We sell lighting for home and office desks, and our range lacks an adjustable lamp for reading and close work. We need a desk lamp that stands free on the desk, with a jointed arm and a shade that can be aimed.

1. Reach: with the shade facing straight down, its mouth must rise to 300 mm above the desk. At another setting, the shade's centre must reach 350 mm in front of the base's centre.
2. The arm is reset now and then, with two hands and no tools. Once set it must not slip under 3 N m at either arm joint. Nobody should have to apply more than 1 N m to secure it.
3. The shade is aimed many times a day, with one hand and at most 10 N at its rim, and stays where it is left. It needs 80 degrees of tilt, and 120 degrees of turn each way from straight ahead.
4. The lamp must not tip at any setting, on a surface sloping by up to 6 degrees. The base must fit within 190 mm, and the whole lamp must weigh no more than 4 kg.
5. No cable may run along the outside of the arm, and no setting may wring or pinch it.
6. Supply is 230 V through a flat two-pin plug, with double insulation and no earth, for dry rooms. The switch must be in reach on the desk. Cord anchorages must hold a 60 N pull.
7. It takes E14 globe bulbs, 45 mm across and 80 mm long. We supply an LED, but buyers may fit 40 W. The globe must sit inside the shade with 15 mm of air around it. Our lampholder is 31 mm across and 53 mm long, with an M10x1 entry.
8. White, with bright metal fittings. This is a mid-price lamp: it should feel solid, but cost counts.
9. We need 30,000 a year from a maker of metal light fittings. Assembly is by hand, at benches with hand-held drivers, so tooling should spare fitting work.

The designer's answer:

**How far the light has to travel**

Two arm lengths settle the reach: 288 mm between the knuckle axes, and 262 mm from the elbow to the shade's pivot. The lower axis is 53 mm above the desk. With the lower arm upright and the upper arm 63 degrees forward, the pivot is at 53 + 288 + 118 = 459 mm. The shade's mouth hangs 123 mm lower, at about 335 mm.

For the far reach, the lower arm leans 41 degrees forward and the upper arm lies nearly level. The arm's foot is 48 mm behind the base's centre, so the shade's centre comes to 190 + 262 - 48 = 404 mm in front of it.

**A base that outweighs the arm**

Arm and head come to about 0.5 kg. The worst case for tipping is leaning back, because the foot is already behind the centre. There the centre of the moving mass can lie about 325 mm behind the base's centre, or 238.5 mm outside the edge of the 173 mm pad. That is 0.5 x 238.5 = 119 kg mm, and a 6 degree slope adds about 20. The base weighs about 3.25 kg and acts at 86.5 mm, which gives 281 kg mm. A base of 160 mm and 2.7 kg would stand by itself, but not under the hand that aims the shade, as the check under 3 shows.

Most of that is a grey iron casting of 389 cm3, or 2.8 kg. It stops 6 mm short of the cover's skirt, because a full one would bring the lamp to about 4.3 kg. Concrete is cheaper, but has a third of the density. Even spread to the 190 mm limit at the same height, it leaves almost no margin on the slope.

Putting the foot behind the centre sets the iron against the head in ordinary use, when the head is forward. It costs margin when the arm leans back, and the sum above accepts that.

**Joints that lock without being wrenched**

A spring-balanced arm could be moved with one hand, but needs springs and extra links on both arms. The arm is reset only now and then, so the user can hold it while slackening a key.

A plain friction joint is the simplest lock. At a friction of 0.15 and a radius of 14.2 mm, 3 N m needs 3 / (0.15 x 0.0142) = 1,400 N of clamping. An M4 screw under a key turns with about 0.9 mm of effective lever, so the key needs 1.3 N m. That breaks the limit.

Radial teeth solve it. Each knuckle is a 32 mm drum of two halves, with V teeth on both rims at a pitch of 6 degrees and with 45 degree flanks. The flanks push apart with at most 3 / 0.0142 = 211 N, which takes about 0.2 N m on the key. A dry key may need about 0.6 N m. One turn, 0.7 mm, lets the teeth pass.

The price is a step of 6 degrees, about 27 mm at the head for the upper arm. The shade's own joints take up the difference in aim. A slackened arm also sinks if it is let go.

An 8 mm post on one half turns in a socket in the other. A rib on the post ends the travel in a closed pocket: 84 degrees at the base and 120 at the elbow. Every stop falls on a mesh position, with half a degree to spare, so a stop never holds the teeth apart.

The tubes are 10 mm steel with a 7 mm bore. At the thread root, 3 N m gives 3,000 x 4.39 / 172 = 76 MPa, a third of the 235 MPa at which the steel yields.

**Two leads through two joints**

The leads run inside the arm, in one silicone-glass sleeve of 4.5 mm. In each knuckle they pass through a 5 mm hole, curve round the hub and leave by the other neck. The holes slant into their own halves, which keeps the leads off the teeth.

A lip on the post's half stands inside the teeth and bridges the seam. It still covers the seam after the one turn of the key that is needed. A key undone by many turns would uncover it, and the teeth could then cut a lead. The post is therefore open at its far end, and the pivot screw comes out there. A thin nut on its end, held by thread lock (a punch mark as well isn't in the model yet), stops the key at two turns, or 1.4 mm, where the lip still covers the seam. As the knuckles move, the sleeve slides and draws on a slack bow in a channel under the weight.

**Aiming the shade with one hand**

A ball joint would be compact, but has no stop in turning, so it could wring the leads. Turn and tilt are therefore separate.

The yoke turns on a hollow brass spigot. A catch in the swivel sleeve runs in a milled track and allows 137 degrees each way. A wave washer presses with 70 N on two faces at mean radii of 5.9 and 5.0 mm. With a friction of 0.2 to 0.3 that gives 0.15 to 0.23 N m, or 1 to 2.5 N at the rim.

For tilt, two knurled screws clamp the yoke's eyes. About 0.05 N m on each gives some 0.22 N m in all, or 1.7 N at the rim, 132 mm away. The screws turn with the shade, so tilting does not undo them, and the user can take up wear. A lug in each eye ends the tilt after 90 degrees.

**A shade round the bulb**

The shade widens from a 43 mm neck, which fits between the yoke's legs, to a 97 mm mouth. The globe ends 34 mm inside the mouth, with at least about 22 mm of air around it. Aluminium sheet of 0.76 mm keeps weight off the end of the arm.

With a 40 W bulb the shade is estimated to reach 76 C, which is too hot for metal aimed by hand. A silicone ring, 1.5 mm thick and 10 g in weight, therefore covers the rim. It is stretched on, and its lip hooks over the curl.

**Shapes that suit 30,000 a year**

- Knuckle halves, wing keys, swivel sleeve, spacers and stop bushes are zinc die castings, chrome plated. Teeth, posts and dogs come from the die, which asks for draft and cored holes. Only the halves need drilling and tapping.
- The shade is spun over a mandrel, and its pivot holes are drilled afterwards.
- The cover is drawn from steel in one draw, with its holes pierced afterwards.
- Yoke and holder bracket are bent from steel strip in progressive dies. The bottom plate is stamped.
- The weight is sand cast, drilled and tapped.
- Spigot and yoke nut are turned from brass bar. Knurled screws are cold headed.
- Tubes are sawn, threaded and flatted, then powder coated with the threads masked.

Lampholder with leads, bulb, corded plug, switch, connector box, cord anchorages, silicone grip ring, nipples, nuts, washers and standard screws are bought.

**Order of assembly**

1. Screw the nipple into the base half, pass it through cover and weight, and tighten the nut below.
2. Screw the knuckle halves and the spigot onto the tubes with thread lock. Set screws on flats align the knuckle axes.
3. Stretch the grip ring onto the shade's rim, then build holder, bracket, shade and cord grip on the bench.
4. Fit sleeve, yoke and washers. Run the yoke nut on until the swivel drags with 0.2 N m.
5. Hang the shade, with 0.05 N m on each knurled screw, and draw the sleeved leads through the open knuckles.
6. Close the knuckles and tighten the keys. Run each stop nut up to the knuckle's face, back it off two turns and lock it there.
7. Wire the connector box, test the insulation, then fit the bottom plate and bulb.

**Check against the needs**

1. Reach: met, with about 335 mm of height and 404 mm forward.
2. Arm: met by calculation, with 0.2 to 0.6 N m on the key for 3 N m.
3. Shade: met for travel, with 90 degrees of tilt and 137 each way of turn, and met by calculation for force, with about 2 N at the rim. Joints that take 7 N would be within the limit too, but pushed level at 335 mm up that makes 2.3 N m, and a 160 mm base would tip forward at about 2.1. The slack joints still hold the head, whose 0.18 kg, centred 40 mm from the pivots, pulls with 0.07 N m. With the arm right back, 2 N acts up to 0.7 m from the pad's edge and makes 1.4 N m. A 160 mm base would have only 0.7 in hand there. This one has 3.25 x 86.5 - 0.5 x 238.5 = 162 kg mm, or 1.6 N m. On the 6 degree slope about 1.4 is left, with nothing to spare, and the swivel's 2.5 N could exceed it. This stays open: the arm's rear stops must come forward, or the swivel get a softer wave washer. One-handed aiming is then to be tested in that pose, both level and on the slope.
4. Stability and size: met. The righting moment is 281 kg mm against about 140 at the worst setting on the slope. The base is 188 mm over its cord bush, and the lamp weighs about 3.9 kg. That leaves 0.1 kg, or under 4% of the casting, so a top limit on the casting's mass must be agreed with the foundry.
5. Cable: met for the arm; a short loop shows at the head. Freedom from pinching isn't shown yet: the passage narrows to about 4.6 mm round a 4.5 mm sleeve, so the tolerances of both must be worked out, and the passage widened if they clash. The sleeve's flexing life is to be tested. The nuts on the pivot screws stop the keys at two turns, so the seam stays covered; that costs one more part in each knuckle.
6. Supply: met for plug, double insulation and a switch in the cord, about 0.35 m along it from the base and so in reach on the desk. The 60 N pull is to be tested, above all at the shade's grip.
7. Bulb: met for fit and air. Shade temperature with 40 W, estimated at 76 C, is to be tested. The same test must show that the silicone grip on the rim stays cool enough to hold.
8. Finish: met, with cover, tubes, yoke and shade in white, and fittings in chrome or nickel. Solid feel: to be judged on a sample. Cost: not costed, so makers' prices are needed before release.
9. Volume: the processes suit it. One demand on the shop is that the threads of spigot and upper tube must be timed, to centre the swivel's stops. That joint has only 5 mm of thread, chamfers included.

design.py (build123d, millimetres) builds the pieces and their assembly, and ends with product, the parts list, where each made piece names the folder of its shop programs. Its other words: bodies: what moves as one, the first standing still; joins: how the copies of a body hold; joints: a tree, each at 0 in the pose drawn; after: joints that move first; holds_by: the pair that keeps a setting, or hand, or load; stops: copies that meet at the end of a range; cables: drawn only; order: each copy with the way it comes from, and how far; show: about six seconds of the product at work; comes_out: pulls right out; yearly: how many are made in a year; spec: the ratings, loads, sizes and flows of such a product; turn: leaves its place by turning. Part 1 of 2:

FILE: design.py
"""Desk lamp: weighted base, two tubes with wing-key knuckles, and a bell shade in a swivelling yoke."""
import math

from build123d import *


# Pose: leans from the upright, positive toward the back (+x)
LOWER_LEAN, UPPER_LEAN, SHADE_LEAN = 24.7, -51.2, 31.5
HEAD_TURN, GRIP_TURN, KEY_LEANS = -5, 50, (27, -32)
LOWER_ARM, UPPER_ARM = 288, 262  # axis to axis
BEND = LOWER_LEAN - UPPER_LEAN
SWIVEL = 137  # each way
TILT = -23, 67  # from the pose to the shade's stops, which keep it off the loop of cable

# Lamp thread M10x1, and cord. Five to seven turns of it are stronger than the wall of the tube that they hold
THREAD, THREAD_CLEAR, FINE = 10, 10.5, 1
BREAK, LEAD_IN = 0.3, 0.6  # chamfers of edges and of thread ends
LOOP_D, BRAID_D = 4.5, 6  # the guard sleeve over the leads, and the braided mains cord
LEAD_D = 1.8  # each of the two double-insulated leads in the arm, 0.5 mm2
SWITCH_AT, PLUG_AT = 310, 480

# Base
BASE_D, BASE_H, BASE_EDGE, ARM_X = 182, 23, 2.8, 48
COVER_T, COVER_RIM = 0.91, 2.5  # sheet, and the rim's height over the desk
PAD_D, PAD_T, PAD_HOLE = 173, 1.5, 10
PLATE_T, DIMPLE_D, DIMPLE_H, DIMPLE_HOLE, RECESS_D = 0.61, 8, 1.8, 3.4, 11  # bottom plate, and its screws' seats
PLATE_SCREWS, PLATE_TAP, PLATE_DRILL = [(0, 45), (0, -45)], 7, 9
FOOT = PAD_T + PLATE_T
PEG_D, PEG_L, PEG_R, PEG_HOLE = 2.5, 3, 7.7, 3  # two pegs key the arm to cover and weight
WEIGHT_D, WEIGHT_EDGE = 168, 2  # short of the cover's skirt, which keeps the lamp under 4 kg
WEIGHT_H = BASE_H - COVER_T - FOOT
CHANNEL_W, CHANNEL_H, CHANNEL_X, CHANNEL_R = 30, 16, -10, 3  # room for nut and cord under the weight
ENTRY_Z = 10  # where the cord enters the skirt
BOX_SCREW, BOX_PITCH, BOX_SCREW_L, BOX_SCREW_X = 3, 0.5, 6, -17  # M3 for connector box and bottom plate

# Knuckle halves: z runs from the seam to the face, x along the neck
DRUM_D, DRUM_H, DRUM_EDGE, SEAM, DRAFT = 32, 9, 1.3, 0.2, 2
DISH_D, DISH_DEEP, BOSS_D, BOSS_H = 22, 0.7, 16, 9.8
NECK_L, ROOT_D, WAIST_D, WAIST_X, BEAD_D, BEAD_X, BEAD_W, COLLAR_D = 30, 15, 13, 19.5, 20, 25.5, 1.6, 19
SADDLE_GAP = 0.3  # between a neck and the other half's rim
ROOM_D, FLOOR = 24, 6.5
LIP_T, LIP_H, LIP_PLAY, LIP_FREE = 0.9, 2.2, 0.3, 23  # guard lip over the seam, and degrees left each side of its own half's mouth
TEETH, TOOTH_IN, TOOTH_OUT, TOOTH_ROOT, TOOTH_TIP_R, FLANK = 60, 13.3, 15.1, 0.45, 0.15, 45  # radial locking teeth on both rims
TOOTH_STEP, TOOTH_FREE = 360 / TEETH, 18  # degrees from tooth to tooth, and left bare each side of the neck
LOWER_STOPS = [LOWER_LEAN + k * TOOTH_STEP for k in (-11, 3)]  # leans at which the lower arm stops, both in mesh
ELBOW_STOPS = [BEND + k * TOOTH_STEP for k in (-13, 7)]  # bends at which the elbow stops, both in mesh
STOP_PLAY = 0.5  # degrees, so that a stop never holds the teeth out of their last mesh
POST_D, POST_L, SOCKET_PLAY, HUB_D, HUB_Z, SOCKET_Z = 8, 7, 0.25, 14, -1, 7.5  # axle
POCKET, POCKET_R, POCKET_Z, RIB_R, RIB_Z = (10, 170), 6, 5, 5.75, -4.5  # travel stop: a rib on the post, in a pocket of the hub
PASSAGE_D, PASSAGE_SLANT, PASSAGE_L, PASSAGE_Z = 5, 20, 20, -1.5  # way for the leads
FLARE = (13.5, 2), (11, 4.3)  # corners of its mouth
BEVEL_D, BEVEL_NECK, BEVEL_X, BEVEL_Z, BEVEL_END = 6, 3, 11.8, 2.6, 5.8  # 45 degree bevel round that mouth
SILL_R, FUNNEL_D, FUNNEL_L = 0.4, 6, 12.6  # the bevel's edge as tumbled, and the lead-in at the passage's other end
NECK_CORE, CORE_PAST, POST_CORE = 8.6, 8.5, 3.1  # cored leads of the tapped holes
NECK_GRIP, NECK_TAP, NECK_DRILL = 7, 8.5, 10  # depths of tube, tap and drill
GRUB, GRUB_PITCH, GRUB_L, GRUB_X = 3, 0.5, 5, 27.2  # M3 set screw in the back of each arm's collar
PIVOT, PIVOT_PITCH, PIVOT_CLEAR, PIVOT_TAP, PIVOT_DRILL = 4, 0.7, 4.3, 17, 18  # M4, right through the post and its half's face

# Wing key: z runs outward from the face that bears on its washer
KEY_D, KEY_COLLAR, KEY_STEM, WING_Z, WING_W, WING_H, WING_T = 10, 5.5, 5.5, 15, 22, 9, 3.5
KEY_SKIN, KEY_WASHER = 1, 0.5  # zinc under the screw's head, and the spring washer
BOLT_AF, BOLT_HEAD, BOLT_L = 7, 2.8, 25  # ISO 4017 M4x25
STOP_TURNS, STOP_NUT_T = 2, 2.2  # a thin nut on the screw's end stops the key while the lip still covers the seam

# Tubes
TUBE_D, TUBE_BORE = 10, 7
FLAT_R, FLAT_W, FLAT_AT = 4.3, 4, GRUB_X - NECK_L + NECK_GRIP  # flats for the set screws
SPIGOT_AT, SPIGOT_GRIP = 187, 7  # from the elbow's axis to the swivel; tube in the spigot
NOSE_L = 2  # the upper tube's nose seats on the spigot's floor; both threads are timed, which clocks the swivel's stop
LOWER_TUBE = LOWER_ARM - 2 * (NECK_L - NECK_GRIP)
UPPER_TUBE = SPIGOT_AT + SPIGOT_GRIP - (NECK_L - NECK_GRIP)

# Head swivel
SWIVEL_D, SPIGOT_BODY, SLEEVE_L = 13, 8, 13
JOURNAL_D, JOURNAL_L, JOURNAL_DRAFT, RUN_PLAY, END_ROOM = 11.15, 9.5, 1, 0.15, 0.5
SPIGOT_TAP, CORD_BORE, CORD_LEAD = 5.5, 5.2, 0.8
STUD_D, STUD_L, STUD_THREAD = 8, 11.2, 6  # M8x1 for the yoke nut
TRACK_W, TRACK_Z, CATCH_W, CATCH_HALF = 3.175, 6.5, 3, 7  # stop: a catch in the sleeve runs in a 1/8 inch track round the stud
TRACK_R, SLEEVE_FLOOR = (STUD_D + TRACK_W) / 2, JOURNAL_L + END_ROOM
DOG_R, DOG_H, DOG_WIDTHS, DOG_PLAY = 5.7, 2, (4, 3), 0.3  # two unlike dogs key the yoke to the sleeve, one way round
DRAG_BORE, DRAG_D, DRAG_T, DRAG_HIGH, SHIM_T = 8.2, 12, 0.35, 0.55, 0.5  # wave washer, 0.7 high when free, and the shim under it
CAP_D, CAP_H, CAP_EDGE = 11.5, 8, 0.8  # yoke nut
CAP_TAP, CAP_DRILL, CAP_HOLE = 5, 6.5, 6.3
CAP_SEAT = SHIM_T + DRAG_HIGH

# Shade: z runs up from the pivots
NECK_D, MOUTH_D, SHADE_TOP, SHADE_MOUTH = 43, 97, 24.5, -123
TOP_EDGE, BLEND_R, BELL_R, BELL_Z, RIM_D = 3, 14, 95, -84, 3
SHADE_T, RIM_CURL = 0.76, 240  # sheet, and degrees of curl
RIM_AT = (MOUTH_D - RIM_D) / 2, SHADE_MOUTH + RIM_D / 2
RIM_GRIP_T, RIM_GRIP_H, RIM_GRIP_PLAY, RIM_GRIP_HOOK = 1.5, 9, 0.1, 0.5  # silicone ring over the rim, which gets hot

# Yoke, holder bracket and knurled screws
STRIP_T, YOKE_W, YOKE_BEND, YOKE_TIP, YOKE_END, EYE_D = 2.28, 14.5, 17, 6.5, 4, 6.3
BRACKET_W, BRACKET_BEND, BRACKET_FACE, BRACKET_TIP, BRACKET_END = 8.6, 1.5, 19.7, 6, 2
BRACKET_SEAT = (9, 5), (BRACKET_W / 2, 11)  # corners of the wide middle
BRACKET_DEEP, BRACKET_COLLAR = SHADE_TOP - SHADE_T, 0.6  # drawn collars of the M3 threads
SPACER_D, SPACER_L = 12, 6.3
SPACER_HOLE, FORK_L, FORK_PLAY = 12.4, 1.8, 0.2  # the spacers pass through the shade and fork over the bracket's legs
AXLE_D, AXLE_IN, AXLE_BORE, AXLE_PLAY, FLANGE_T = 6, 4, 3.4, 0.05, 0.9  # stop bush, and how far it enters the spacer
LUG_R, LUG_HALF, LUG_PLAY = 4.6, 25, 0.25  # its lug, which runs in a sector of the yoke's eye
KNOB_D, KNOB_H, KNURLS = 12, 3, 30
KNOB_SCREW, KNOB_PITCH, KNOB_L, KNOB_THREAD, KNOB_WASHER = 3, 0.5, 13.2, 6, 0.5  # M3, and its wave washer
YOKE_IN = BRACKET_FACE + SPACER_L
YOKE_DEEP = UPPER_ARM - SPIGOT_AT - SPIGOT_BODY - SLEEVE_L
KNOB_SEAT = YOKE_IN + STRIP_T + FLANGE_T + KNOB_WASHER
HEAD_BEND = SHADE_LEAN - UPPER_LEAN

# Bought units
NIPPLE_L, NIPPLE_IN, NIPPLE_BORE, WASHER_T, NUT_AF, NUT_T = 20, 8, 7.5, 2, 14, 3  # M10x1 nipples with washer and nuts
STEM_FLATS, STEM_PLAY, STEM_OUT, HOLDER_GRUB_L, HOLDER_GRUB_Z = 9, 0.2, 4.5, 4, 4  # the holder's nipple has two flats
GUARD_L, GUARD_LIP, GUARD_BORE, GUARD_BARB = 6, 1, 5.8, 0.2  # barbed nylon bush in the nipple's mouth
SNAP_D, SNAP_LIP, SNAP_L, SNAP_BORE, SNAP_BARB = 9, 1, 3.3, 5.1, 0.3  # nylon bush in the yoke nut
BOX_L, BOX_W, BOX_H, BOX_EAR, BOX_EAR_T, BOX_PORTS = 34, 22, 13, 8, 3, 10  # connector box
BUSH_HOLE, BUSH_FLATS, BUSH_PANEL, BUSH_HEAD, BUSH_OUT, BUSH_IN = 11.1, 10, 1.2, 14.1, 6, 9  # strain relief bush
GRIP_D, GRIP_H, GRIP_THREAD, GRIP_BORE, GRIP_SCREW, GRIP_SCREW_Z = 13, 12.5, 5, 5, 4, 8.3  # M10x1 cord grip on the shade, for thin cords
GRIP_TIP, GRIP_HEAD = 0.3, 6.3  # its screw's ends from the axis, as tightened: it presses the sleeve flat on both leads
PLUG_W, PLUG_H, PLUG_BODY, PLUG_SLEEVE = 35.3, 13.7, 34, 18  # CEE 7/16

# Lamp holder E14
LAMP_HOLDER_H = 53  # height
LAMP_HOLDER_D = 31  # widest diameter, of the cap
LAMP_HOLDER_CAP_H = 26  # entry's face to the cap's rim, where a shade seats
LAMP_HOLDER_SKIRT = 28  # skirt's outside thread, for the shade ring
LAMP_HOLDER_SHELL = 13.8
LAMP_HOLDER_DEEP = 26  # mouth to the middle contact
LAMP_HOLDER_ENTRY = 10  # entry thread diameter
LAMP_HOLDER_ENTRY_H = 10  # entry thread depth

# Bulb G45 E14
LAMP_BULB_D = 45  # largest diameter
LAMP_BULB_L = 80  # length over all
LAMP_BULB_SCREW = 13.8  # cap's thread, outside
LAMP_BULB_CAPL = 21  # contact to the housing's lower end
LAMP_BULB_NECK = 17.5  # housing's diameter at the cap
LAMP_BULB_SEAM = 46  # contact to the seam between housing and globe
LAMP_BULB_WIDE = 57.5  # contact to the globe's widest place

# Cord switch
CORD_SWITCH_L = 68  # length along the cord
CORD_SWITCH_W = 27  # width at the middle
CORD_SWITCH_H = 19  # shell height
CORD_SWITCH_END_W = 13  # width at the ends
CORD_SWITCH_END_H = 13  # height at the ends
CORD_SWITCH_ROCKER_L = 17  # rocker length
CORD_SWITCH_ROCKER_W = 10  # rocker width
CORD_SWITCH_TILT = 8  # rocker tilt each way
CORD_SWITCH_CORD_W = 6.8  # cord entry, across
CORD_SWITCH_CORD_H = 6.8  # cord entry, high
CORD_SWITCH_ENTRY = 9  # depth of the entry to the cord clamp

UP = (Align.CENTER, Align.CENTER, Align.MIN)
DOWN = (Align.CENTER, Align.CENTER, Align.MAX)
SLOPE = math.tan(math.radians(DRAFT))
SLANT = Location((NECK_L, 0, PASSAGE_Z), (0, 90 + PASSAGE_SLANT, 0))  # z runs outward along the leads' passage
GRUB_SEATS = {side: Location((GRUB_X, 0, 0), (90 - 90 * side, 0, 0)) for side in (1, -1)}  # on a half, toward its face or away from it
PEGS = [(ARM_X + side * PEG_R, 0) for side in (1, -1)]
TRACK_HALF = SWIVEL + CATCH_HALF - math.degrees((TRACK_W - CATCH_W) / 2 / TRACK_R)
JOURNAL_SLOPE = math.tan(math.radians(JOURNAL_DRAFT))


def near(corners, *points):
    """The corners of a sketch that lie nearest to the points."""
    return [corners.sort_by_distance(point)[0] for point in points]


def sector(radius, start, end):
    with BuildSketch() as pie:
        with BuildLine():
            arc = CenterArc((0, 0), radius, start, end - start)
            Polyline(arc @ 0, (0, 0), arc @ 1)
        make_face()
    return pie.sketch


def drilled_hole(d, depth):
    """A blind hole from z = 0 down, with the drill's point."""
    with BuildPart() as hole:
        with BuildSketch(Plane.XZ):
            Polygon((0, 0), (0, -depth - d / 2 / math.tan(math.radians(59))), (d / 2, -depth), (d / 2, 0), align=None)
        revolve(axis=Axis.Z)
    return hole.part


def tapped_hole(d, pitch, tap, drill):
    with BuildPart() as hole:
        add(drilled_hole(d - pitch, drill))
        Cylinder(d / 2, tap, align=DOWN)
        Cone(d / 2, d / 2 + BREAK, BREAK, align=DOWN)
    return hole.part


# Base

def cover_form(inset=0):
    """The cover's outside as a solid, or its inside."""
    with BuildPart() as form:
        with Locations((0, 0, COVER_RIM)):
            Cylinder(BASE_D / 2 - inset, BASE_H - COVER_RIM - inset, align=UP)
        fillet(form.edges().sort_by(Axis.Z)[-1], BASE_EDGE - inset)
    return form.part


def make_cover():
    with BuildPart() as cover:
        add(cover_form())
        add(cover_form(COVER_T), mode=Mode.SUBTRACT)
        with Locations((ARM_X, 0, BASE_H)):
            Hole(THREAD_CLEAR / 2)
        with Locations(*PEGS):
            Hole(PEG_HOLE / 2)
        with BuildSketch(Plane.YZ):  # double-D hole of the strain relief bush
            with Locations((0, ENTRY_Z)):
                Circle(BUSH_HOLE / 2)
                Rectangle(BUSH_HOLE, BUSH_FLATS, mode=Mode.INTERSECT)
        extrude(amount=BASE_D, mode=Mode.SUBTRACT)
    return cover.part


def weight_casting():
    with BuildPart() as casting:
        with BuildSketch(Plane.XY.offset(WEIGHT_H)):
            Circle(WEIGHT_D / 2)
        extrude(amount=-WEIGHT_H, taper=DRAFT)
        fillet(casting.edges().sort_by(Axis.Z)[0], WEIGHT_EDGE)
        with BuildPart(mode=Mode.SUBTRACT) as channel:
            with BuildSketch():
                SlotCenterPoint((BASE_D / 2, 0), (CHANNEL_X, 0), CHANNEL_W)
            extrude(amount=CHANNEL_H, taper=DRAFT)
            fillet(channel.faces().sort_by(Axis.Z)[-1].edges(), CHANNEL_R)
        with Locations(*PLATE_SCREWS):
            Cone(RECESS_D / 2 + DIMPLE_H, RECESS_D / 2, DIMPLE_H, align=UP, mode=Mode.SUBTRACT)
    return casting.part


def make_weight():
    with BuildPart() as weight:
        add(weight_casting())
        with Locations((ARM_X, 0, WEIGHT_H)):
            Hole(THREAD_CLEAR / 2)
        with Locations(*PEGS):
            Hole(PEG_HOLE / 2)
        with Locations((BOX_SCREW_X, 0, WEIGHT_H)):
            Hole(BOX_SCREW / 2)
        with Locations(*[Location((x, y, DIMPLE_H), (180, 0, 0)) for x, y in PLATE_SCREWS]):
            add(tapped_hole(BOX_SCREW, BOX_PITCH, PLATE_TAP, PLATE_DRILL), mode=Mode.SUBTRACT)
    return weight.part


def make_plate():
    """It shuts the wiring in and carries the felt; its screws sit in dimples."""
    with BuildPart() as plate:
        Cylinder(PAD_D / 2, PLATE_T, align=UP)
        for z, mode in ((PLATE_T, Mode.ADD), (0, Mode.SUBTRACT)):
            with Locations(*[(x, y, z) for x, y in PLATE_SCREWS]):
                Cone(DIMPLE_D / 2 + DIMPLE_H, DIMPLE_D / 2, DIMPLE_H, align=UP, mode=mode)
        with Locations(*PLATE_SCREWS):
            Hole(DIMPLE_HOLE / 2)
    return plate.part


def make_pad():
    with BuildPart() as pad:
        Cylinder(PAD_D / 2, PAD_T, align=UP)
        with Locations(*PLATE_SCREWS):
            Hole(PAD_HOLE / 2)
    return pad.part


# Knuckles

def saddle():
    """The room under a neck in which the other half's rim turns."""
    with BuildPart() as room:
        Cone(DRUM_D / 2 + SADDLE_GAP + DRUM_H * SLOPE / 2, DRUM_D / 2 + SADDLE_GAP - DRUM_H * SLOPE / 2, 2 * DRUM_H)
    return room.part


def drum_room():
    """The hollow in a half, with the recess of the teeth and the flared mouth of the leads' passage."""
    with BuildPart() as room:
        with BuildSketch():
            Circle(ROOM_D / 2)
            Polygon(*FLARE, *[(x, -y) for x, y in FLARE[::-1]], align=None)
            fillet(vertices().filter_by(lambda corner: corner.X > 0), 1.5)
        extrude(amount=FLOOR, taper=DRAFT)
        fillet(room.faces().sort_by(Axis.Z)[-1].edges(), 0.5)
        Cylinder(TOOTH_OUT + 0.2, TOOTH_ROOT, align=UP)
    return room.part


def neck_core():
    """The cored lead of the neck's thread; its floor is square to the slanting drill."""
    with BuildPart() as core:
        with Locations(Location((NECK_L, 0, 0), (0, -90, 0))):
            Cone(NECK_CORE / 2, NECK_CORE / 2 - NECK_L / 2 * SLOPE, NECK_L / 2, align=UP)
        split(bisect_by=Plane(SLANT).offset(-CORE_PAST))
        fillet(core.faces().sort_by(Axis.X)[0].edges(), 0.5)
    return core.part


def teeth(phase):
    """Radial V teeth with round tips, one of them at that angle from the neck. At z = 0 teeth and gaps are equally wide."""
    first, count = TOOTH_FREE + (phase - TOOTH_FREE) % TOOTH_STEP, round((360 - 2 * TOOTH_FREE) / TOOTH_STEP)
    slope = math.tan(math.radians(FLANK))
    with BuildPart() as tooth:
        for r in (TOOTH_IN, TOOTH_OUT):
            peak = r * math.tan(math.radians(TOOTH_STEP / 4)) / slope
            foot = (peak + TOOTH_ROOT) * slope
            with BuildSketch(Plane.YZ.offset(r)):
                Polygon((0, -peak), (foot, TOOTH_ROOT), (-foot, TOOTH_ROOT), align=None)
                fillet(near(vertices(), (0, -peak)), TOOTH_TIP_R)
        loft(ruled=True)
    return [Rot(0, 0, first + k * TOOTH_STEP) * tooth.part for k in range(count)]


def guard_lip():
    """It stands inside the teeth and reaches into the key half, so the seam stays shut to the leads while the key is slack."""
    with BuildPart() as lip:
        with BuildSketch(Plane.XY.offset(TOOTH_ROOT)):
            with BuildLine(mode=Mode.PRIVATE):
                path = CenterArc((0, 0), (ROOM_D + LIP_T) / 2, LIP_FREE, 360 - 2 * LIP_FREE)
            SlotArc(path, LIP_T)
        extrude(amount=-TOOTH_ROOT - LIP_H, taper=DRAFT)
        fillet(lip.faces().sort_by(Axis.Z)[0].edges(), LIP_T / 3)
    return lip.part


def lip_room():
    """The key half's rebate for the lip. Its shoulder slopes, and pushes the leads' sleeve back as the halves close."""
    r, top = ROOM_D / 2 + LIP_T + LIP_PLAY, LIP_H + 2 * LIP_PLAY
    with BuildPart() as room:
        with BuildSketch(Plane.XZ):
            Polygon((0, 0), (r, 0), (r - top * SLOPE, top), (r - 2, top + 2), (0, top + 2), align=None)
        revolve(axis=Axis.Z)
    return room.part


def mouth_bevel():
    """It takes the edge off the passage's mouth, on the seam's side and both flanks."""
    with BuildPart() as bevel:
        with Locations((BEVEL_X, 0, BEVEL_Z)):
            Cone(BEVEL_NECK / 2, BEVEL_D / 2, (BEVEL_D - BEVEL_NECK) / 2, align=DOWN)
            Cylinder(BEVEL_D / 2, BEVEL_END - BEVEL_Z, align=UP)
    return bevel.part

def half_shell(phase):
    """What all halves share: a hollow drum with a dished face and a toothed rim, and a collared neck over the seam."""
    r, root = DRUM_D / 2, ROOM_D / 2
    with BuildPart() as half:
        with BuildSketch(Plane.XY):
            with BuildLine():
                Polyline((r, ROOT_D / 2), (root, ROOT_D / 2), (root, 0), (NECK_L, 0), (NECK_L, COLLAR_D / 2), (BEAD_X + BEAD_W / 2, COLLAR_D / 2))
                ThreePointArc((BEAD_X + BEAD_W / 2, COLLAR_D / 2), (BEAD_X, BEAD_D / 2), (BEAD_X - BEAD_W / 2, COLLAR_D / 2))
                ThreePointArc((BEAD_X - BEAD_W / 2, COLLAR_D / 2), (WAIST_X, WAIST_D / 2), (r, ROOT_D / 2))
            make_face()
            fillet(near(vertices(), (NECK_L, COLLAR_D / 2)), 0.5)
        revolve(axis=Axis.X)
        add(split(saddle(), Plane.XY.offset(SEAM), Keep.BOTTOM, mode=Mode.PRIVATE), mode=Mode.SUBTRACT)
        with BuildSketch(Plane.XZ):
            dish, edge = DRUM_H - DISH_DEEP, (r - DRUM_H * SLOPE / 2, DRUM_H)
            boss = (BOSS_D / 2 - 0.3, BOSS_H)
            Polygon((0, SEAM), (r, SEAM), edge, (DISH_D / 2 + 0.4, DRUM_H), (DISH_D / 2 - 0.2, dish), (BOSS_D / 2, dish), boss, (0, BOSS_H), align=None)
            chamfer(near(vertices(), edge), DRUM_EDGE)
            fillet(near(vertices(), boss), 1)
        revolve(axis=Axis.Z)
        add([drum_room(), neck_core()], mode=Mode.SUBTRACT)
        add(teeth(phase))
    return half.part


def post_casting(pose, stops):
    """A far half as cast: teeth that mesh in the pose, the guard lip, the axle post, and on it the rib that ends the travel."""
    with BuildPart() as half:
        add([half_shell(pose + TOOTH_STEP / 2), guard_lip()])
        with BuildSketch(Plane.XZ):
            tip, root = (POST_D / 2, -POST_L), (POST_D / 2 + 0.2, FLOOR)
            Polygon((0, -POST_L), tip, root, (POST_D, FLOOR), (POST_D, FLOOR + 1), (0, FLOOR + 1), align=None)
            chamfer(near(vertices(), tip), BREAK)
            fillet(near(vertices(), root), 0.8)
        revolve(axis=Axis.Z)
        with BuildSketch(Plane.XY.offset(FLOOR)):
            add(sector(RIB_R, 180 + stops[1] + STOP_PLAY - POCKET[1], 180 + stops[0] - STOP_PLAY - POCKET[0]))
            offset(amount=FLOOR * SLOPE, kind=Kind.INTERSECTION)
        extrude(amount=RIB_Z - FLOOR, taper=DRAFT)
        with Locations((0, 0, -POST_L)):
            Cone(POST_CORE / 2, POST_CORE / 2 - 0.35, POST_L + FLOOR, align=UP, mode=Mode.SUBTRACT)
    return half.part

def base_casting():
    with BuildPart() as half:
        add(post_casting(LOWER_LEAN, LOWER_STOPS))
        with BuildSketch(Plane.YZ.offset(NECK_L)):
            with GridLocations(2 * PEG_R, 0, 2, 1):
                Circle(PEG_D / 2)
        extrude(amount=PEG_L, taper=DRAFT)
    return half.part


def elbow_casting():
    return post_casting(BEND, ELBOW_STOPS)


def key_casting():
    """The key half as cast: a hub with the socket for the post. The pocket for its rib is shut off from the leads."""
    with BuildPart() as half:
        add(half_shell(0))
        add(lip_room(), mode=Mode.SUBTRACT)
        with BuildSketch(Plane.XZ):
            tip, root = (HUB_D / 2, HUB_Z), (HUB_D / 2 + 0.15, FLOOR)
            Polygon((0, HUB_Z), tip, root, (HUB_D / 2 + 1, FLOOR), (HUB_D / 2 + 1, FLOOR + 1), (0, FLOOR + 1), align=None)
            fillet(near(vertices(), tip, root), 0.6)
        revolve(axis=Axis.Z)
        with Locations((0, 0, HUB_Z)):
            Cone((POST_D + SOCKET_PLAY) / 2 + 0.15, (POST_D + SOCKET_PLAY) / 2, SOCKET_Z - HUB_Z, align=UP, mode=Mode.SUBTRACT)
        with Locations((0, 0, SOCKET_Z)):
            Cone(PIVOT_CLEAR / 2 + 0.1, PIVOT_CLEAR / 2, BOSS_H - SOCKET_Z, align=UP, mode=Mode.SUBTRACT)
        with BuildSketch(Plane.XY.offset(HUB_Z)):
            add(sector(POCKET_R, *POCKET))
            offset(amount=-HUB_Z * SLOPE, kind=Kind.INTERSECTION)
        extrude(amount=POCKET_Z - HUB_Z, taper=DRAFT, mode=Mode.SUBTRACT)
    return half.part


def machined_half(casting, post, grub=None):
    with BuildPart() as half:
        add(casting)
        with Locations(Location((NECK_L, 0, 0), (0, 90, 0))):
            add(tapped_hole(THREAD, FINE, NECK_TAP, NECK_DRILL), mode=Mode.SUBTRACT)
        with Locations(SLANT):  # the passage slants into its own half, and its wall keeps the leads off the teeth
            add([drilled_hole(PASSAGE_D, PASSAGE_L), drilled_hole(FUNNEL_D, FUNNEL_L)], mode=Mode.SUBTRACT)
        add(mouth_bevel(), mode=Mode.SUBTRACT)
        fillet(half.edges(Select.LAST).filter_by(lambda edge: edge.center().X > FLARE[0][0] and edge.center().Z < BEVEL_Z - SILL_R), SILL_R)
        if post:
            with Locations(Location((0, 0, -POST_L), (180, 0, 0))):
                add(tapped_hole(PIVOT, PIVOT_PITCH, PIVOT_TAP, PIVOT_DRILL), mode=Mode.SUBTRACT)
        if grub:
            with Locations(GRUB_SEATS[grub]):
                Cylinder(GRUB / 2, BEAD_D, align=UP, mode=Mode.SUBTRACT)
    return half.part


def make_base_half():
    return machined_half(base_casting(), post=True)


def make_elbow_half():
    return machined_half(elbow_casting(), post=True, grub=1)


def make_key_half():
    return machined_half(key_casting(), post=False, grub=-1)


def make_pivot_screw():
    with BuildPart() as screw:
        with BuildSketch():
            RegularPolygon(BOLT_AF / 2, 6, major_radius=False)
        extrude(amount=BOLT_HEAD)
        Cylinder(PIVOT / 2, BOLT_L, align=DOWN)
    return screw.part


def key_form():
    """The key's outside: a domed collar, a waisted stem and an oval wing."""
    foot, stem, dome = WING_Z - WING_H / 2, KEY_STEM / 2, (KEY_D - KEY_STEM) / 2
    with BuildPart() as key:
        with BuildSketch(Plane.XZ):
            with Locations((0, WING_Z)):
                Ellipse(WING_W / 2, WING_H / 2)
        extrude(amount=WING_T / 2, both=True)
        fillet(key.edges().filter_by(GeomType.ELLIPSE), 1.2)
        with BuildSketch(Plane.XZ):
            with BuildLine():
                Polyline((KEY_D / 2, KEY_COLLAR - dome), (KEY_D / 2, 0), (0, 0), (0, foot + stem))
                RadiusArc((stem, KEY_COLLAR), (KEY_D / 2, KEY_COLLAR - dome), dome)
                ThreePointArc((stem, KEY_COLLAR), (stem - 0.4, KEY_COLLAR + 2), (stem, foot))
                RadiusArc((0, foot + stem), (stem, foot), stem)
            make_face()
        revolve(axis=Axis.Z)
    return key.part


def make_wing_key():
    with BuildPart() as key:
        add(key_form())
        with Locations((0, 0, KEY_SKIN)):  # cast over the screw's head
            add(make_pivot_screw(), mode=Mode.SUBTRACT)
    return key.part


# Arms and swivel

def arm_tube(length, flats, nose=0):
    """Both ends are threaded M10x1. The flats lie in line, and so set the knuckle axes parallel."""
    r, bore = TUBE_D / 2, TUBE_BORE / 2
    with BuildPart() as tube:
        with BuildSketch(Plane.XZ):
            end = [(r - LEAD_IN, length - nose)] if nose else []
            Polygon((bore, 0), (r - LEAD_IN, 0), (r, LEAD_IN), (r, length - nose - LEAD_IN), *end, (r - LEAD_IN, length), (bore, length), align=None)
            chamfer(near(vertices(), (bore, 0), (bore, length)), BREAK)
        revolve(axis=Axis.Z)
        with Locations(*[(0, FLAT_R, z) for z in flats]):
            Box(TUBE_D, r, FLAT_W, align=(Align.CENTER, Align.MIN, Align.CENTER), mode=Mode.SUBTRACT)
    return tube.part


def make_lower_tube():
    return arm_tube(LOWER_TUBE, [FLAT_AT, LOWER_TUBE - FLAT_AT])


def make_upper_tube():
    return arm_tube(UPPER_TUBE, [FLAT_AT], NOSE_L)


def curved_slot(half, width):
    """A slot round the stud, to so many degrees each side of -x."""
    with BuildSketch() as slot:
        with BuildLine(mode=Mode.PRIVATE):
            path = CenterArc((0, 0), TRACK_R, 180 - half, 2 * half)
        SlotArc(path, width)
    return slot.sketch


def make_spigot():
    """z = 0 is the seam. Above it: the journal with the stop's track, and the stud that passes through sleeve and yoke."""
    body, stud, bore, core = SWIVEL_D / 2, STUD_D / 2, CORD_BORE / 2, (THREAD - FINE) / 2
    top, floor, tap = JOURNAL_L + STUD_L, SPIGOT_GRIP - SPIGOT_BODY, SPIGOT_TAP - SPIGOT_BODY
    with BuildPart() as spigot:
        with BuildSketch(Plane.XZ):
            mouth, shoulder = (THREAD / 2, -SPIGOT_BODY), (JOURNAL_D / 2 - JOURNAL_L * JOURNAL_SLOPE, JOURNAL_L)
            Polygon(mouth, (body, -SPIGOT_BODY), (body, 0), (JOURNAL_D / 2, 0), shoulder, (stud, JOURNAL_L), (stud, top), (bore, top),
                    (bore, floor + CORD_LEAD / math.tan(math.radians(59))), (bore + CORD_LEAD, floor), (core, floor), (core, tap), (THREAD / 2, tap), align=None)
            chamfer(near(vertices(), mouth, (body, -SPIGOT_BODY), (body, 0), shoulder, (bore, top)), BREAK)
            chamfer(near(vertices(), (stud, top)), LEAD_IN)
        revolve(axis=Axis.Z)
        with BuildSketch(Plane.XY.offset(TRACK_Z)):
            add(curved_slot(TRACK_HALF, TRACK_W))
        extrude(amount=JOURNAL_L - TRACK_Z, mode=Mode.SUBTRACT)
    return spigot.part


def dogs(play=0):
    """The outlines of the sleeve's two dogs."""
    with BuildSketch() as pair:
        for side, width in zip((1, -1), DOG_WIDTHS):
            with Locations((0, side * DOG_R * 3 / 4)):
                RectangleRounded(width + play, DOG_R / 2 + play, 0.6 + play / 2)
    return pair.sketch


def sleeve_eye():
    """The hole in which the stud turns."""
    eye = (STUD_D + RUN_PLAY) / 2
    return Pos(0, 0, SLEEVE_FLOOR) * Cone(eye + 0.1, eye, SLEEVE_L + DOG_H - SLEEVE_FLOOR, align=UP, mode=Mode.PRIVATE)


def make_sleeve():
    """It turns with the yoke, and its mouth is pressed onto the spigot's shoulder."""
    body, bore, floor = SWIVEL_D / 2, (JOURNAL_D + RUN_PLAY) / 2, SLEEVE_FLOOR
    with BuildPart() as sleeve:
        with BuildSketch(Plane.XZ):
            top = (body - SLEEVE_L * JOURNAL_SLOPE * 0.7, SLEEVE_L)  # draft
            Polygon((bore, 0), (body, 0), top, (0, SLEEVE_L), (0, floor), (bore - floor * JOURNAL_SLOPE, floor), align=None)
            chamfer(near(vertices(), top), BREAK)
        revolve(axis=Axis.Z)
        with BuildSketch(Plane.XY.offset(floor)):
            add(curved_slot(CATCH_HALF, CATCH_W + 0.1))
            Circle(bore + 0.3, mode=Mode.INTERSECT)
        extrude(amount=TRACK_Z + BREAK - floor, taper=DRAFT)
        with BuildSketch(Plane.XY.offset(SLEEVE_L)):
            add(dogs())
        extrude(amount=DOG_H)
        add(sleeve_eye(), mode=Mode.SUBTRACT)
    return sleeve.part


def make_yoke_nut():
    """It is run on with a collet driver until the swivel drags with 0.2 N m; the bush snaps into its top."""
    with BuildPart() as nut:
        Cylinder(CAP_D / 2, CAP_H, align=UP)
        chamfer(nut.edges().sort_by(Axis.Z)[-1], CAP_EDGE)
        chamfer(nut.edges().sort_by(Axis.Z)[0], BREAK)
        with Locations(Rot(180, 0, 0)):
            add(tapped_hole(STUD_D, FINE, CAP_TAP, CAP_DRILL), mode=Mode.SUBTRACT)
        Hole(CAP_HOLE / 2)
    return nut.part


# Head

def u_strip(half_span, depth, past, bend, width):
    """A U of strip: its outer floor on z = 0, legs at +-y that run past the pivots at z = depth."""
    with BuildPart() as strip:
        with BuildSketch(Plane.YZ):
            for inset, mode in ((0, Mode.ADD), (STRIP_T, Mode.SUBTRACT)):
                with Locations((0, inset)):
                    RectangleRounded(2 * (half_span - inset), 3 * depth, bend + STRIP_T - inset, align=(Align.CENTER, Align.MIN), mode=mode)
        extrude(amount=width / 2, both=True)
        split(bisect_by=Plane.XY.offset(depth + past), keep=Keep.BOTTOM)
    return strip.part


def yoke_eye():
    """A pivot's hole, with the sector whose ends stop the lug."""
    with BuildSketch() as eye:
        Circle(EYE_D / 2)
        add(sector(LUG_R + LUG_PLAY, -HEAD_BEND - TILT[1] - LUG_HALF, -HEAD_BEND - TILT[0] + LUG_HALF))
    return eye.sketch


def yoke_hole():
    with BuildSketch() as hole:
        Circle((STUD_D + DOG_PLAY) / 2)
        add(dogs(DOG_PLAY))
    return hole.sketch


def make_yoke():
    with BuildPart() as yoke:
        add(u_strip(YOKE_IN + STRIP_T, YOKE_DEEP, YOKE_TIP, YOKE_BEND, YOKE_W))
        fillet(yoke.edges().filter_by(Axis.Y).group_by(Axis.Z)[-1], YOKE_END)
        extrude(yoke_hole(), amount=STRIP_T, mode=Mode.SUBTRACT)
        extrude(Plane.XZ * Pos(0, YOKE_DEEP) * yoke_eye(), amount=KNOB_SEAT, both=True, mode=Mode.SUBTRACT)
    return yoke.part


def stem_section(play=0):
    with BuildSketch() as section:
        Circle((THREAD + play) / 2)
        Rectangle(STEM_FLATS + play, 2 * THREAD, mode=Mode.INTERSECT)
    return section.sketch


def make_bracket():
    """Its floor lies under the shade's top and keys the holder's nipple; the legs are tapped M3 for the knurled screws."""
    with BuildPart() as bracket:
        add(u_strip(BRACKET_FACE, BRACKET_DEEP, BRACKET_TIP, BRACKET_BEND, BRACKET_W))
        fillet(bracket.edges().filter_by(Axis.Y).group_by(Axis.Z)[-1], BRACKET_END)
        with BuildSketch():
            side = [(x, -y) for x, y in BRACKET_SEAT[::-1]] + list(BRACKET_SEAT)
            Polygon(*side, *[(-x, -y) for x, y in side], align=None)
        extrude(amount=STRIP_T)
        extrude(stem_section(STEM_PLAY), amount=STRIP_T, mode=Mode.SUBTRACT)
        with Locations(*[Location((0, side * (BRACKET_FACE - STRIP_T), BRACKET_DEEP), (-90 * side, 0, 0)) for side in (1, -1)]):
            Cylinder((KNOB_SCREW + STRIP_T) / 2, BRACKET_COLLAR, align=DOWN)
        with Locations(Plane.XZ * Pos(0, BRACKET_DEEP)):
            Hole(KNOB_SCREW / 2)
    return bracket.part


def shade_outline(inset=0):
    """Half a section through the shade's outside, or its inside, down to the rim."""
    neck, mouth, top, bell = NECK_D / 2 - inset, MOUTH_D / 2 - inset, SHADE_TOP - inset, BELL_R - inset
    throat = (neck, BELL_Z + math.sqrt(bell ** 2 - (bell - mouth + neck) ** 2))
    with BuildSketch() as outline:
        with BuildLine():
            Polyline((mouth, BELL_Z), (mouth, RIM_AT[1]), (0, RIM_AT[1]), (0, top), (neck, top), throat)
            RadiusArc(throat, (mouth, BELL_Z), bell)
        make_face()
        fillet(near(vertices(), (neck, top)), TOP_EDGE - inset)
        fillet(near(vertices(), throat), BLEND_R + inset)
    return outline.sketch


def make_shade():
    with BuildPart() as shade:
        with BuildSketch(Plane.XZ):
            with Locations(RIM_AT):  # rim, rolled inward
                Circle(RIM_D / 2)
                Circle(RIM_D / 2 - SHADE_T, mode=Mode.SUBTRACT)
                Polygon((0, 0), (2 * RIM_D, 0), Vector(2 * RIM_D, 0).rotate(Axis.Z, -RIM_CURL), align=None, mode=Mode.SUBTRACT)
            add(shade_outline() - shade_outline(SHADE_T))
        revolve(axis=Axis.Z)
        Hole(THREAD_CLEAR / 2)
        with Locations(Plane.XZ):
            Hole(SPACER_HOLE / 2)
    return shade.part


def axle(length, lugs, play=0):
    """The stop bush's shank, with a lug at each of these angles."""
    with BuildPart() as shank:
        for angle in lugs:
            with BuildSketch():
                add(sector(LUG_R, angle - LUG_HALF, angle + LUG_HALF))
                fillet(vertices().sort_by_distance((0, 0))[1:], 0.4)
                offset(amount=play, kind=Kind.INTERSECTION)
            extrude(amount=length, taper=DRAFT)
        Cone(AXLE_D / 2 + play, AXLE_D / 2 + play - length * SLOPE, length, align=UP)
    return shank.part


def make_spacer():
    """Its fork lies over the bracket's leg, and its socket keys the stop bush, either way round."""
    with BuildPart() as spacer:
        for length in (SPACER_L, -FORK_L):
            with BuildSketch():
                Circle(SPACER_D / 2)
            extrude(amount=length, taper=DRAFT)
        with BuildSketch(Plane.XZ):
            Trapezoid(BRACKET_W + FORK_PLAY + 2 * FORK_L * SLOPE, FORK_L, 90 - DRAFT, align=(Align.CENTER, Align.MAX))
        extrude(amount=SPACER_D, both=True, mode=Mode.SUBTRACT)
        with Locations(Location((0, 0, SPACER_L), (180, 0, 0))):
            add(axle(AXLE_IN + END_ROOM, (0, 180), AXLE_PLAY), mode=Mode.SUBTRACT)
        Cone(AXLE_BORE / 2, AXLE_BORE / 2 + SPACER_L * SLOPE, SPACER_L, align=UP, mode=Mode.SUBTRACT)
    return spacer.part


def make_stop_bush():
    """The shade's axle and stop. Its flange presses on the yoke and turns with the screw."""
    with BuildPart() as bush:
        Cylinder(KNOB_D / 2, FLANGE_T, align=DOWN)
        add(axle(STRIP_T + AXLE_IN, [0]))
        with Locations((0, 0, -FLANGE_T)):
            Cone(AXLE_BORE / 2 - 0.05, AXLE_BORE / 2 + 0.15, FLANGE_T + STRIP_T + AXLE_IN, align=UP, mode=Mode.SUBTRACT)
    return bush.part


def make_knurled_screw():
    with BuildPart() as screw:
        Cylinder(KNOB_D / 2, KNOB_H, align=UP)
        fillet(screw.edges().filter_by(GeomType.CIRCLE), 0.4)
        with BuildSketch():
            with PolarLocations(KNOB_D / 2, KNURLS):
                Rectangle(0.4, 0.4, rotation=45)
        extrude(amount=KNOB_H, mode=Mode.SUBTRACT)
        Cylinder(KNOB_SCREW / 2, KNOB_L, align=DOWN)
    return screw.part


# Bought parts

def washer(bore, outside, thickness):
    # the screws' wave washers are drawn pressed flat
    with BuildPart() as ring:
        Cylinder(outside / 2, thickness, align=UP)
        Hole(bore / 2)
    return ring.part


def make_nut(d=THREAD, across=NUT_AF, height=NUT_T):
    with BuildPart() as nut:
        with BuildSketch():
            RegularPolygon(across / 2, 6, major_radius=False)
            Circle(d / 2, mode=Mode.SUBTRACT)
        extrude(amount=height)
    return nut.part


def make_drag_washer():
    """Three waves, drawn at their working height."""
    wave, turns = (DRAG_HIGH - DRAG_T) / 2, [math.radians(angle) for angle in range(0, 360, 10)]
    rims = [Edge.make_spline([(d / 2 * math.cos(a), d / 2 * math.sin(a), wave + wave * math.cos(3 * a)) for a in turns], periodic=True) for d in (DRAG_BORE, DRAG_D)]
    with BuildPart() as ring:
        extrude(Face.make_surface_from_curves(*rims), amount=DRAG_T, dir=(0, 0, 1))
    return ring.part


def make_set_screw(length):
    """ISO 4026, with its origin in the top face."""
    with BuildPart() as screw:
        Cylinder(GRUB / 2, length, align=DOWN)
        chamfer(screw.edges().sort_by(Axis.Z)[0], 0.36)
        with BuildSketch():
            RegularPolygon(GRUB / 4, 6, major_radius=False)
        extrude(amount=-0.39 * length, mode=Mode.SUBTRACT)
    return screw.part

def make_rim_grip():
    """A silicone ring, drawn as stretched over the shade's rim; its lip hooks over the curl."""
    r, bead, top = MOUTH_D / 2, MOUTH_D / 2 - RIM_D, SHADE_MOUTH + RIM_D
    lip, hook, floor, end = bead - RIM_GRIP_PLAY, bead + RIM_GRIP_HOOK, SHADE_MOUTH - RIM_GRIP_PLAY, SHADE_MOUTH + RIM_GRIP_H
    outside = (r + RIM_GRIP_T, end), (r + RIM_GRIP_T, floor - RIM_GRIP_T), (lip - RIM_GRIP_T, floor - RIM_GRIP_T)
    with BuildPart() as grip:
        with BuildSketch(Plane.XZ):
            Polygon((r, floor), (r, end), *outside, (lip - RIM_GRIP_T, top + 1.2), (lip, top + 1.2), (hook, top + 0.4), (hook, top - 0.2), (lip, top - 0.9), (lip, floor), align=None)
            fillet(near(vertices(), *outside), 0.7)
        revolve(axis=Axis.Z)
    return grip.part


def make_stem():
    with BuildPart() as stem:
        extrude(stem_section(), amount=NIPPLE_L)
        Hole(TUBE_BORE / 2)
    return stem.part


def make_nipple_bush():
    with BuildPart() as bush:
        with Locations(*[(0, 0, z) for z in range(0, GUARD_L, 2)]):
            Cone(NIPPLE_BORE / 2 + 0.04, NIPPLE_BORE / 2 - GUARD_BARB, 2, align=UP)  # barbs of 7.9, drawn as squeezed
        Cylinder(THREAD / 2, GUARD_LIP, align=DOWN)
        Hole(GUARD_BORE / 2)
        fillet(bush.faces().sort_by(Axis.Z)[0].inner_wires()[0].edges(), GUARD_LIP)
    return bush.part


def make_snap_bush():
    shank, panel = CAP_HOLE / 2 - 0.05, CAP_H - CAP_DRILL
    with BuildPart() as bush:
        with BuildSketch(Plane.XZ):
            lip = (SNAP_BORE / 2, SNAP_LIP), (SNAP_D / 2, SNAP_LIP)
            Polygon(*lip, (SNAP_D / 2, 0), (shank, 0), (shank, -panel), (CAP_HOLE / 2 + SNAP_BARB, -panel), (shank - 0.1, -SNAP_L), (SNAP_BORE / 2, -SNAP_L), align=None)
            fillet(near(vertices(), *lip), 0.8)
        revolve(axis=Axis.Z)
        with Locations((0, 0, -SNAP_L)):
            Box(SNAP_D, 1, SNAP_L - 0.3, align=UP, mode=Mode.SUBTRACT)
    return bush.part


def make_connector_box():
    """It stands on z = 0, with its ear on the origin and both cord clamps at +x."""
    with BuildPart() as box:
        with BuildSketch():
            with Locations((BOX_EAR / 2, 0)):
                RectangleRounded(BOX_L, BOX_W, 2, align=(Align.MIN, Align.CENTER))
        extrude(amount=BOX_H)
        with BuildSketch():
            SlotCenterPoint((BOX_EAR / 2, 0), (0, 0), BOX_EAR)
            Circle(BOX_SCREW / 2 + 0.2, mode=Mode.SUBTRACT)
        extrude(amount=BOX_EAR_T)
        with BuildSketch(Plane.YZ.offset(BOX_EAR / 2 + BOX_L)):
            with Locations((0, BOX_H / 2)), GridLocations(BOX_PORTS, 0, 2, 1):
                Circle(BRAID_D / 2 + 0.3)
        extrude(amount=-BOX_EAR, mode=Mode.SUBTRACT)
    return box.part


def make_box_screw():
    with BuildPart() as screw:
        Cylinder(2.8, 2.4, align=UP)
        fillet(screw.edges().sort_by(Axis.Z)[-1], 1.3)
        Cylinder(BOX_SCREW / 2, BOX_SCREW_L, align=DOWN)
    return screw.part

def make_bush():
    with BuildPart() as bush:
        Cylinder(BUSH_HOLE / 2 - 0.1, BUSH_PANEL, align=DOWN)
        with Locations((0, 0, -BUSH_IN)):  # snaps behind the skirt
            Cone(BUSH_HOLE / 2 - 0.9, BUSH_HOLE / 2 + 0.5, BUSH_IN - BUSH_PANEL, align=UP)
        Box(BUSH_HEAD, BUSH_FLATS - 0.2, 2 * BUSH_IN, mode=Mode.INTERSECT)
        with BuildSketch():
            Circle(BUSH_HEAD / 2)
            Rectangle(BUSH_HEAD, BUSH_FLATS + 2.4, mode=Mode.INTERSECT)
        extrude(amount=BUSH_OUT)
        fillet(bush.faces().sort_by(Axis.Z)[-1].edges(), 0.8)
        Hole(BRAID_D / 2)
        Box(BUSH_HEAD, 0.3, BUSH_IN, align=DOWN, mode=Mode.SUBTRACT)
    return bush.part


def make_grip_body():
    with BuildPart() as body:
        Cylinder(GRIP_D / 2, GRIP_H, align=UP)
        chamfer(body.edges().sort_by(Axis.Z)[-1], 1.2)
        Cylinder(THREAD / 2, GRIP_THREAD, align=UP, mode=Mode.SUBTRACT)
        with Locations((0, 0, GRIP_H)):
            CounterSinkHole(GRIP_BORE / 2, GRIP_BORE / 2 + LEAD_IN, counter_sink_angle=90)
        with Locations(Location((0, 0, GRIP_SCREW_Z), (0, 90, 0))):
            Cylinder(GRIP_SCREW / 2, GRIP_D, align=UP, mode=Mode.SUBTRACT)
    return body.part


def make_grip_screw():
    with BuildPart() as screw:
        with Locations(Location((GRIP_TIP, 0, GRIP_SCREW_Z), (0, 90, 0))):
            Cylinder(GRIP_SCREW / 2, GRIP_HEAD - GRIP_TIP, align=UP)
        with Locations((GRIP_HEAD, 0, GRIP_SCREW_Z)):
            Box(2.4, 2 * GRIP_SCREW, 0.8, mode=Mode.SUBTRACT)
    return screw.part


def make_lamp_holder_body():
    floor = LAMP_HOLDER_H - LAMP_HOLDER_DEEP - 1.5
    with BuildPart() as body:
        with BuildSketch(Plane.XZ):
            with BuildLine():
                Polyline((LAMP_HOLDER_D / 2, LAMP_HOLDER_CAP_H - 12), (LAMP_HOLDER_D / 2, LAMP_HOLDER_CAP_H), (LAMP_HOLDER_SKIRT / 2, LAMP_HOLDER_CAP_H), (LAMP_HOLDER_SKIRT / 2, LAMP_HOLDER_H), (0, LAMP_HOLDER_H), (0, 0), (LAMP_HOLDER_ENTRY / 2 + 3, 0), (LAMP_HOLDER_ENTRY / 2 + 3, 7))
                RadiusArc((LAMP_HOLDER_ENTRY / 2 + 3, 7), (LAMP_HOLDER_D / 2, LAMP_HOLDER_CAP_H - 12), -LAMP_HOLDER_D * 0.45)
            make_face()
        revolve(axis=Axis.Z)
        Cylinder(LAMP_HOLDER_ENTRY / 2, LAMP_HOLDER_ENTRY_H, align=(Align.CENTER, Align.CENTER, Align.MIN), mode=Mode.SUBTRACT)
        with Locations((0, 0, floor)):
            Cylinder(LAMP_HOLDER_SHELL / 2 + 0.5, LAMP_HOLDER_H, align=(Align.CENTER, Align.CENTER, Align.MIN), mode=Mode.SUBTRACT)
        with Locations((0, 0, LAMP_HOLDER_H - 8)):  # wider mouth, round the bulb's neck
            Cylinder(LAMP_HOLDER_SKIRT / 2 - 3, 8, align=(Align.CENTER, Align.CENTER, Align.MIN), mode=Mode.SUBTRACT)
        for z in range(int(LAMP_HOLDER_CAP_H) + 4, int(LAMP_HOLDER_H) - 1, 3):  # thread for the shade ring, as grooves
            with Locations((0, 0, z)):
                Torus(LAMP_HOLDER_SKIRT / 2 + 0.2, 0.9, mode=Mode.SUBTRACT)
        with Locations(Location((LAMP_HOLDER_ENTRY / 2 + 2, 0, HOLDER_GRUB_Z), (0, 90, 0))):
            Cylinder(GRUB / 2, 6, mode=Mode.SUBTRACT)  # set screw's hole
    return body.part


def make_lamp_holder_contacts():
    floor = LAMP_HOLDER_H - LAMP_HOLDER_DEEP - 1.5
    with BuildPart() as contacts:
        with Locations((0, 0, floor + 4)):
            Cylinder(LAMP_HOLDER_SHELL / 2 + 0.45, LAMP_HOLDER_DEEP - 10.5, align=(Align.CENTER, Align.CENTER, Align.MIN))
            Cylinder(LAMP_HOLDER_SHELL / 2, LAMP_HOLDER_DEEP, align=(Align.CENTER, Align.CENTER, Align.MIN), mode=Mode.SUBTRACT)
        with Locations((0, 0, floor)):
            Cylinder(3.5, 1.5, align=(Align.CENTER, Align.CENTER, Align.MIN))
    return contacts.part


def make_lamp_bulb_cap():
    r = LAMP_BULB_SCREW / 2
    with BuildPart() as cap:
        with BuildSketch(Plane.XZ):
            with BuildLine():  # solder contact, sloping insulator, screw shell
                Polyline((0, 0), (0.3 * r, 0), (0.4 * r, 1.2), (0.5 * r, 1.2), (0.8 * r, 4), (r - 0.8, 4.4), (r, 6), (r, LAMP_BULB_CAPL), (r - 0.6, LAMP_BULB_CAPL), (r - 0.6, 6.4), (0, 6.4), close=True)
            make_face()
        revolve(axis=Axis.Z)
    return cap.part


def lamp_bulb_helper(grow):
    """The globe's outline, drawn in or out by grow, above the seam."""
    with BuildSketch(Plane.XZ) as half:
        with Locations((0, LAMP_BULB_WIDE)):
            Ellipse(LAMP_BULB_D / 2 + grow, LAMP_BULB_L - LAMP_BULB_WIDE + grow)
        with Locations((0, LAMP_BULB_SEAM)):
            Rectangle(LAMP_BULB_D, LAMP_BULB_L, align=(Align.MIN, Align.MIN), mode=Mode.INTERSECT)
    return half.sketch


def make_lamp_bulb_housing():
    k = (LAMP_BULB_WIDE - LAMP_BULB_SEAM) / (LAMP_BULB_L - LAMP_BULB_WIDE)
    rim = LAMP_BULB_D / 2 * math.sqrt(1 - k * k)
    slope = LAMP_BULB_D / 2 * k / (LAMP_BULB_L - LAMP_BULB_WIDE) / math.sqrt(1 - k * k)  # as the globe's at the seam
    with BuildPart() as housing:
        with BuildSketch(Plane.XZ):
            with BuildLine():
                side = Spline((LAMP_BULB_NECK / 2, LAMP_BULB_CAPL + 2), (rim, LAMP_BULB_SEAM), tangents=((0.1, 1), (slope, 1)))
                Polyline(side @ 0, (LAMP_BULB_NECK / 2, LAMP_BULB_CAPL), (0, LAMP_BULB_CAPL), (0, LAMP_BULB_SEAM), side @ 1)
            make_face()
        revolve(axis=Axis.Z)
    return housing.part


def make_lamp_bulb_globe():
    with BuildPart() as globe:
        add(revolve(lamp_bulb_helper(0), axis=Axis.Z, mode=Mode.PRIVATE))
        add(revolve(lamp_bulb_helper(-1.2), axis=Axis.Z, mode=Mode.PRIVATE), mode=Mode.SUBTRACT)
    return globe.part


def cord_switch_helper():
    """The closed shell, with a cord entry at each end."""
    with BuildPart() as shell:
        with BuildSketch():
            Rectangle(0.5 * CORD_SWITCH_L, CORD_SWITCH_W)
            Rectangle(CORD_SWITCH_L, CORD_SWITCH_END_W)
            make_hull()
            fillet([v for v in vertices() if abs(v.X) < 0.4 * CORD_SWITCH_L], 0.2 * CORD_SWITCH_L)
        extrude(amount=CORD_SWITCH_H)
        with BuildSketch(Plane.XZ):
            with Locations((0, CORD_SWITCH_H / 2)):
                Rectangle(0.6 * CORD_SWITCH_L, CORD_SWITCH_H)
                Rectangle(CORD_SWITCH_L, CORD_SWITCH_END_H)
            make_hull()
        extrude(amount=CORD_SWITCH_W, both=True, mode=Mode.INTERSECT)
        fillet(shell.edges(), 2.5)
        for side in (-1, 1):
            with BuildSketch(Plane((side * CORD_SWITCH_L / 2, 0, CORD_SWITCH_H / 2), (0, 1, 0), (-side, 0, 0))):
                RectangleRounded(CORD_SWITCH_CORD_W, CORD_SWITCH_CORD_H, 0.49 * CORD_SWITCH_CORD_H)
            extrude(amount=CORD_SWITCH_ENTRY, mode=Mode.SUBTRACT)
    return shell.part


def make_cord_switch_base():
    with BuildPart() as base:
        add(cord_switch_helper())
        with Locations((0, 0, CORD_SWITCH_H)):
            Box(2 * CORD_SWITCH_L, 2 * CORD_SWITCH_W, CORD_SWITCH_H, mode=Mode.SUBTRACT)
        with Locations((-0.23 * CORD_SWITCH_L, 0, 0), (0.23 * CORD_SWITCH_L, 0, 0)):  # sunk screws that hold the cover
            Cylinder(2.8, 4, mode=Mode.SUBTRACT)
            Box(4, 0.8, 6, mode=Mode.SUBTRACT)
    return base.part


def make_cord_switch_cover():
    pivot = CORD_SWITCH_H - 0.2 * CORD_SWITCH_ROCKER_L
    with BuildPart() as cover:
        add(cord_switch_helper())
        Box(2 * CORD_SWITCH_L, 2 * CORD_SWITCH_W, CORD_SWITCH_H, mode=Mode.SUBTRACT)
        with Locations((0, 0, CORD_SWITCH_H)):
            Box(CORD_SWITCH_ROCKER_L + 0.5, CORD_SWITCH_ROCKER_W + 0.4, CORD_SWITCH_H - 1, mode=Mode.SUBTRACT)
        with Locations(Location((0, 0, pivot), (90, 0, 0))):
            Cylinder(1.05, CORD_SWITCH_ROCKER_W + 2.4, mode=Mode.SUBTRACT)
    return cover.part


def make_cord_switch_rocker():
    r, pivot = CORD_SWITCH_ROCKER_L / 2, CORD_SWITCH_H - 0.2 * CORD_SWITCH_ROCKER_L
    with BuildPart() as rocker:
        with BuildSketch(Plane.XZ):
            with Locations(Location((0, pivot, 0), (0, 0, CORD_SWITCH_TILT))):
                Circle(r)
                Polygon((-r, -1.5), (r, -1.5), (r, 0.58 * r), (0, 0.46 * r), (-r, 0.58 * r), align=None, mode=Mode.INTERSECT)
        extrude(amount=CORD_SWITCH_ROCKER_W / 2, both=True)
        with Locations(Location((0, 0, pivot), (90, 0, 0))):
            Cylinder(1, CORD_SWITCH_ROCKER_W + 2)
    return rocker.part
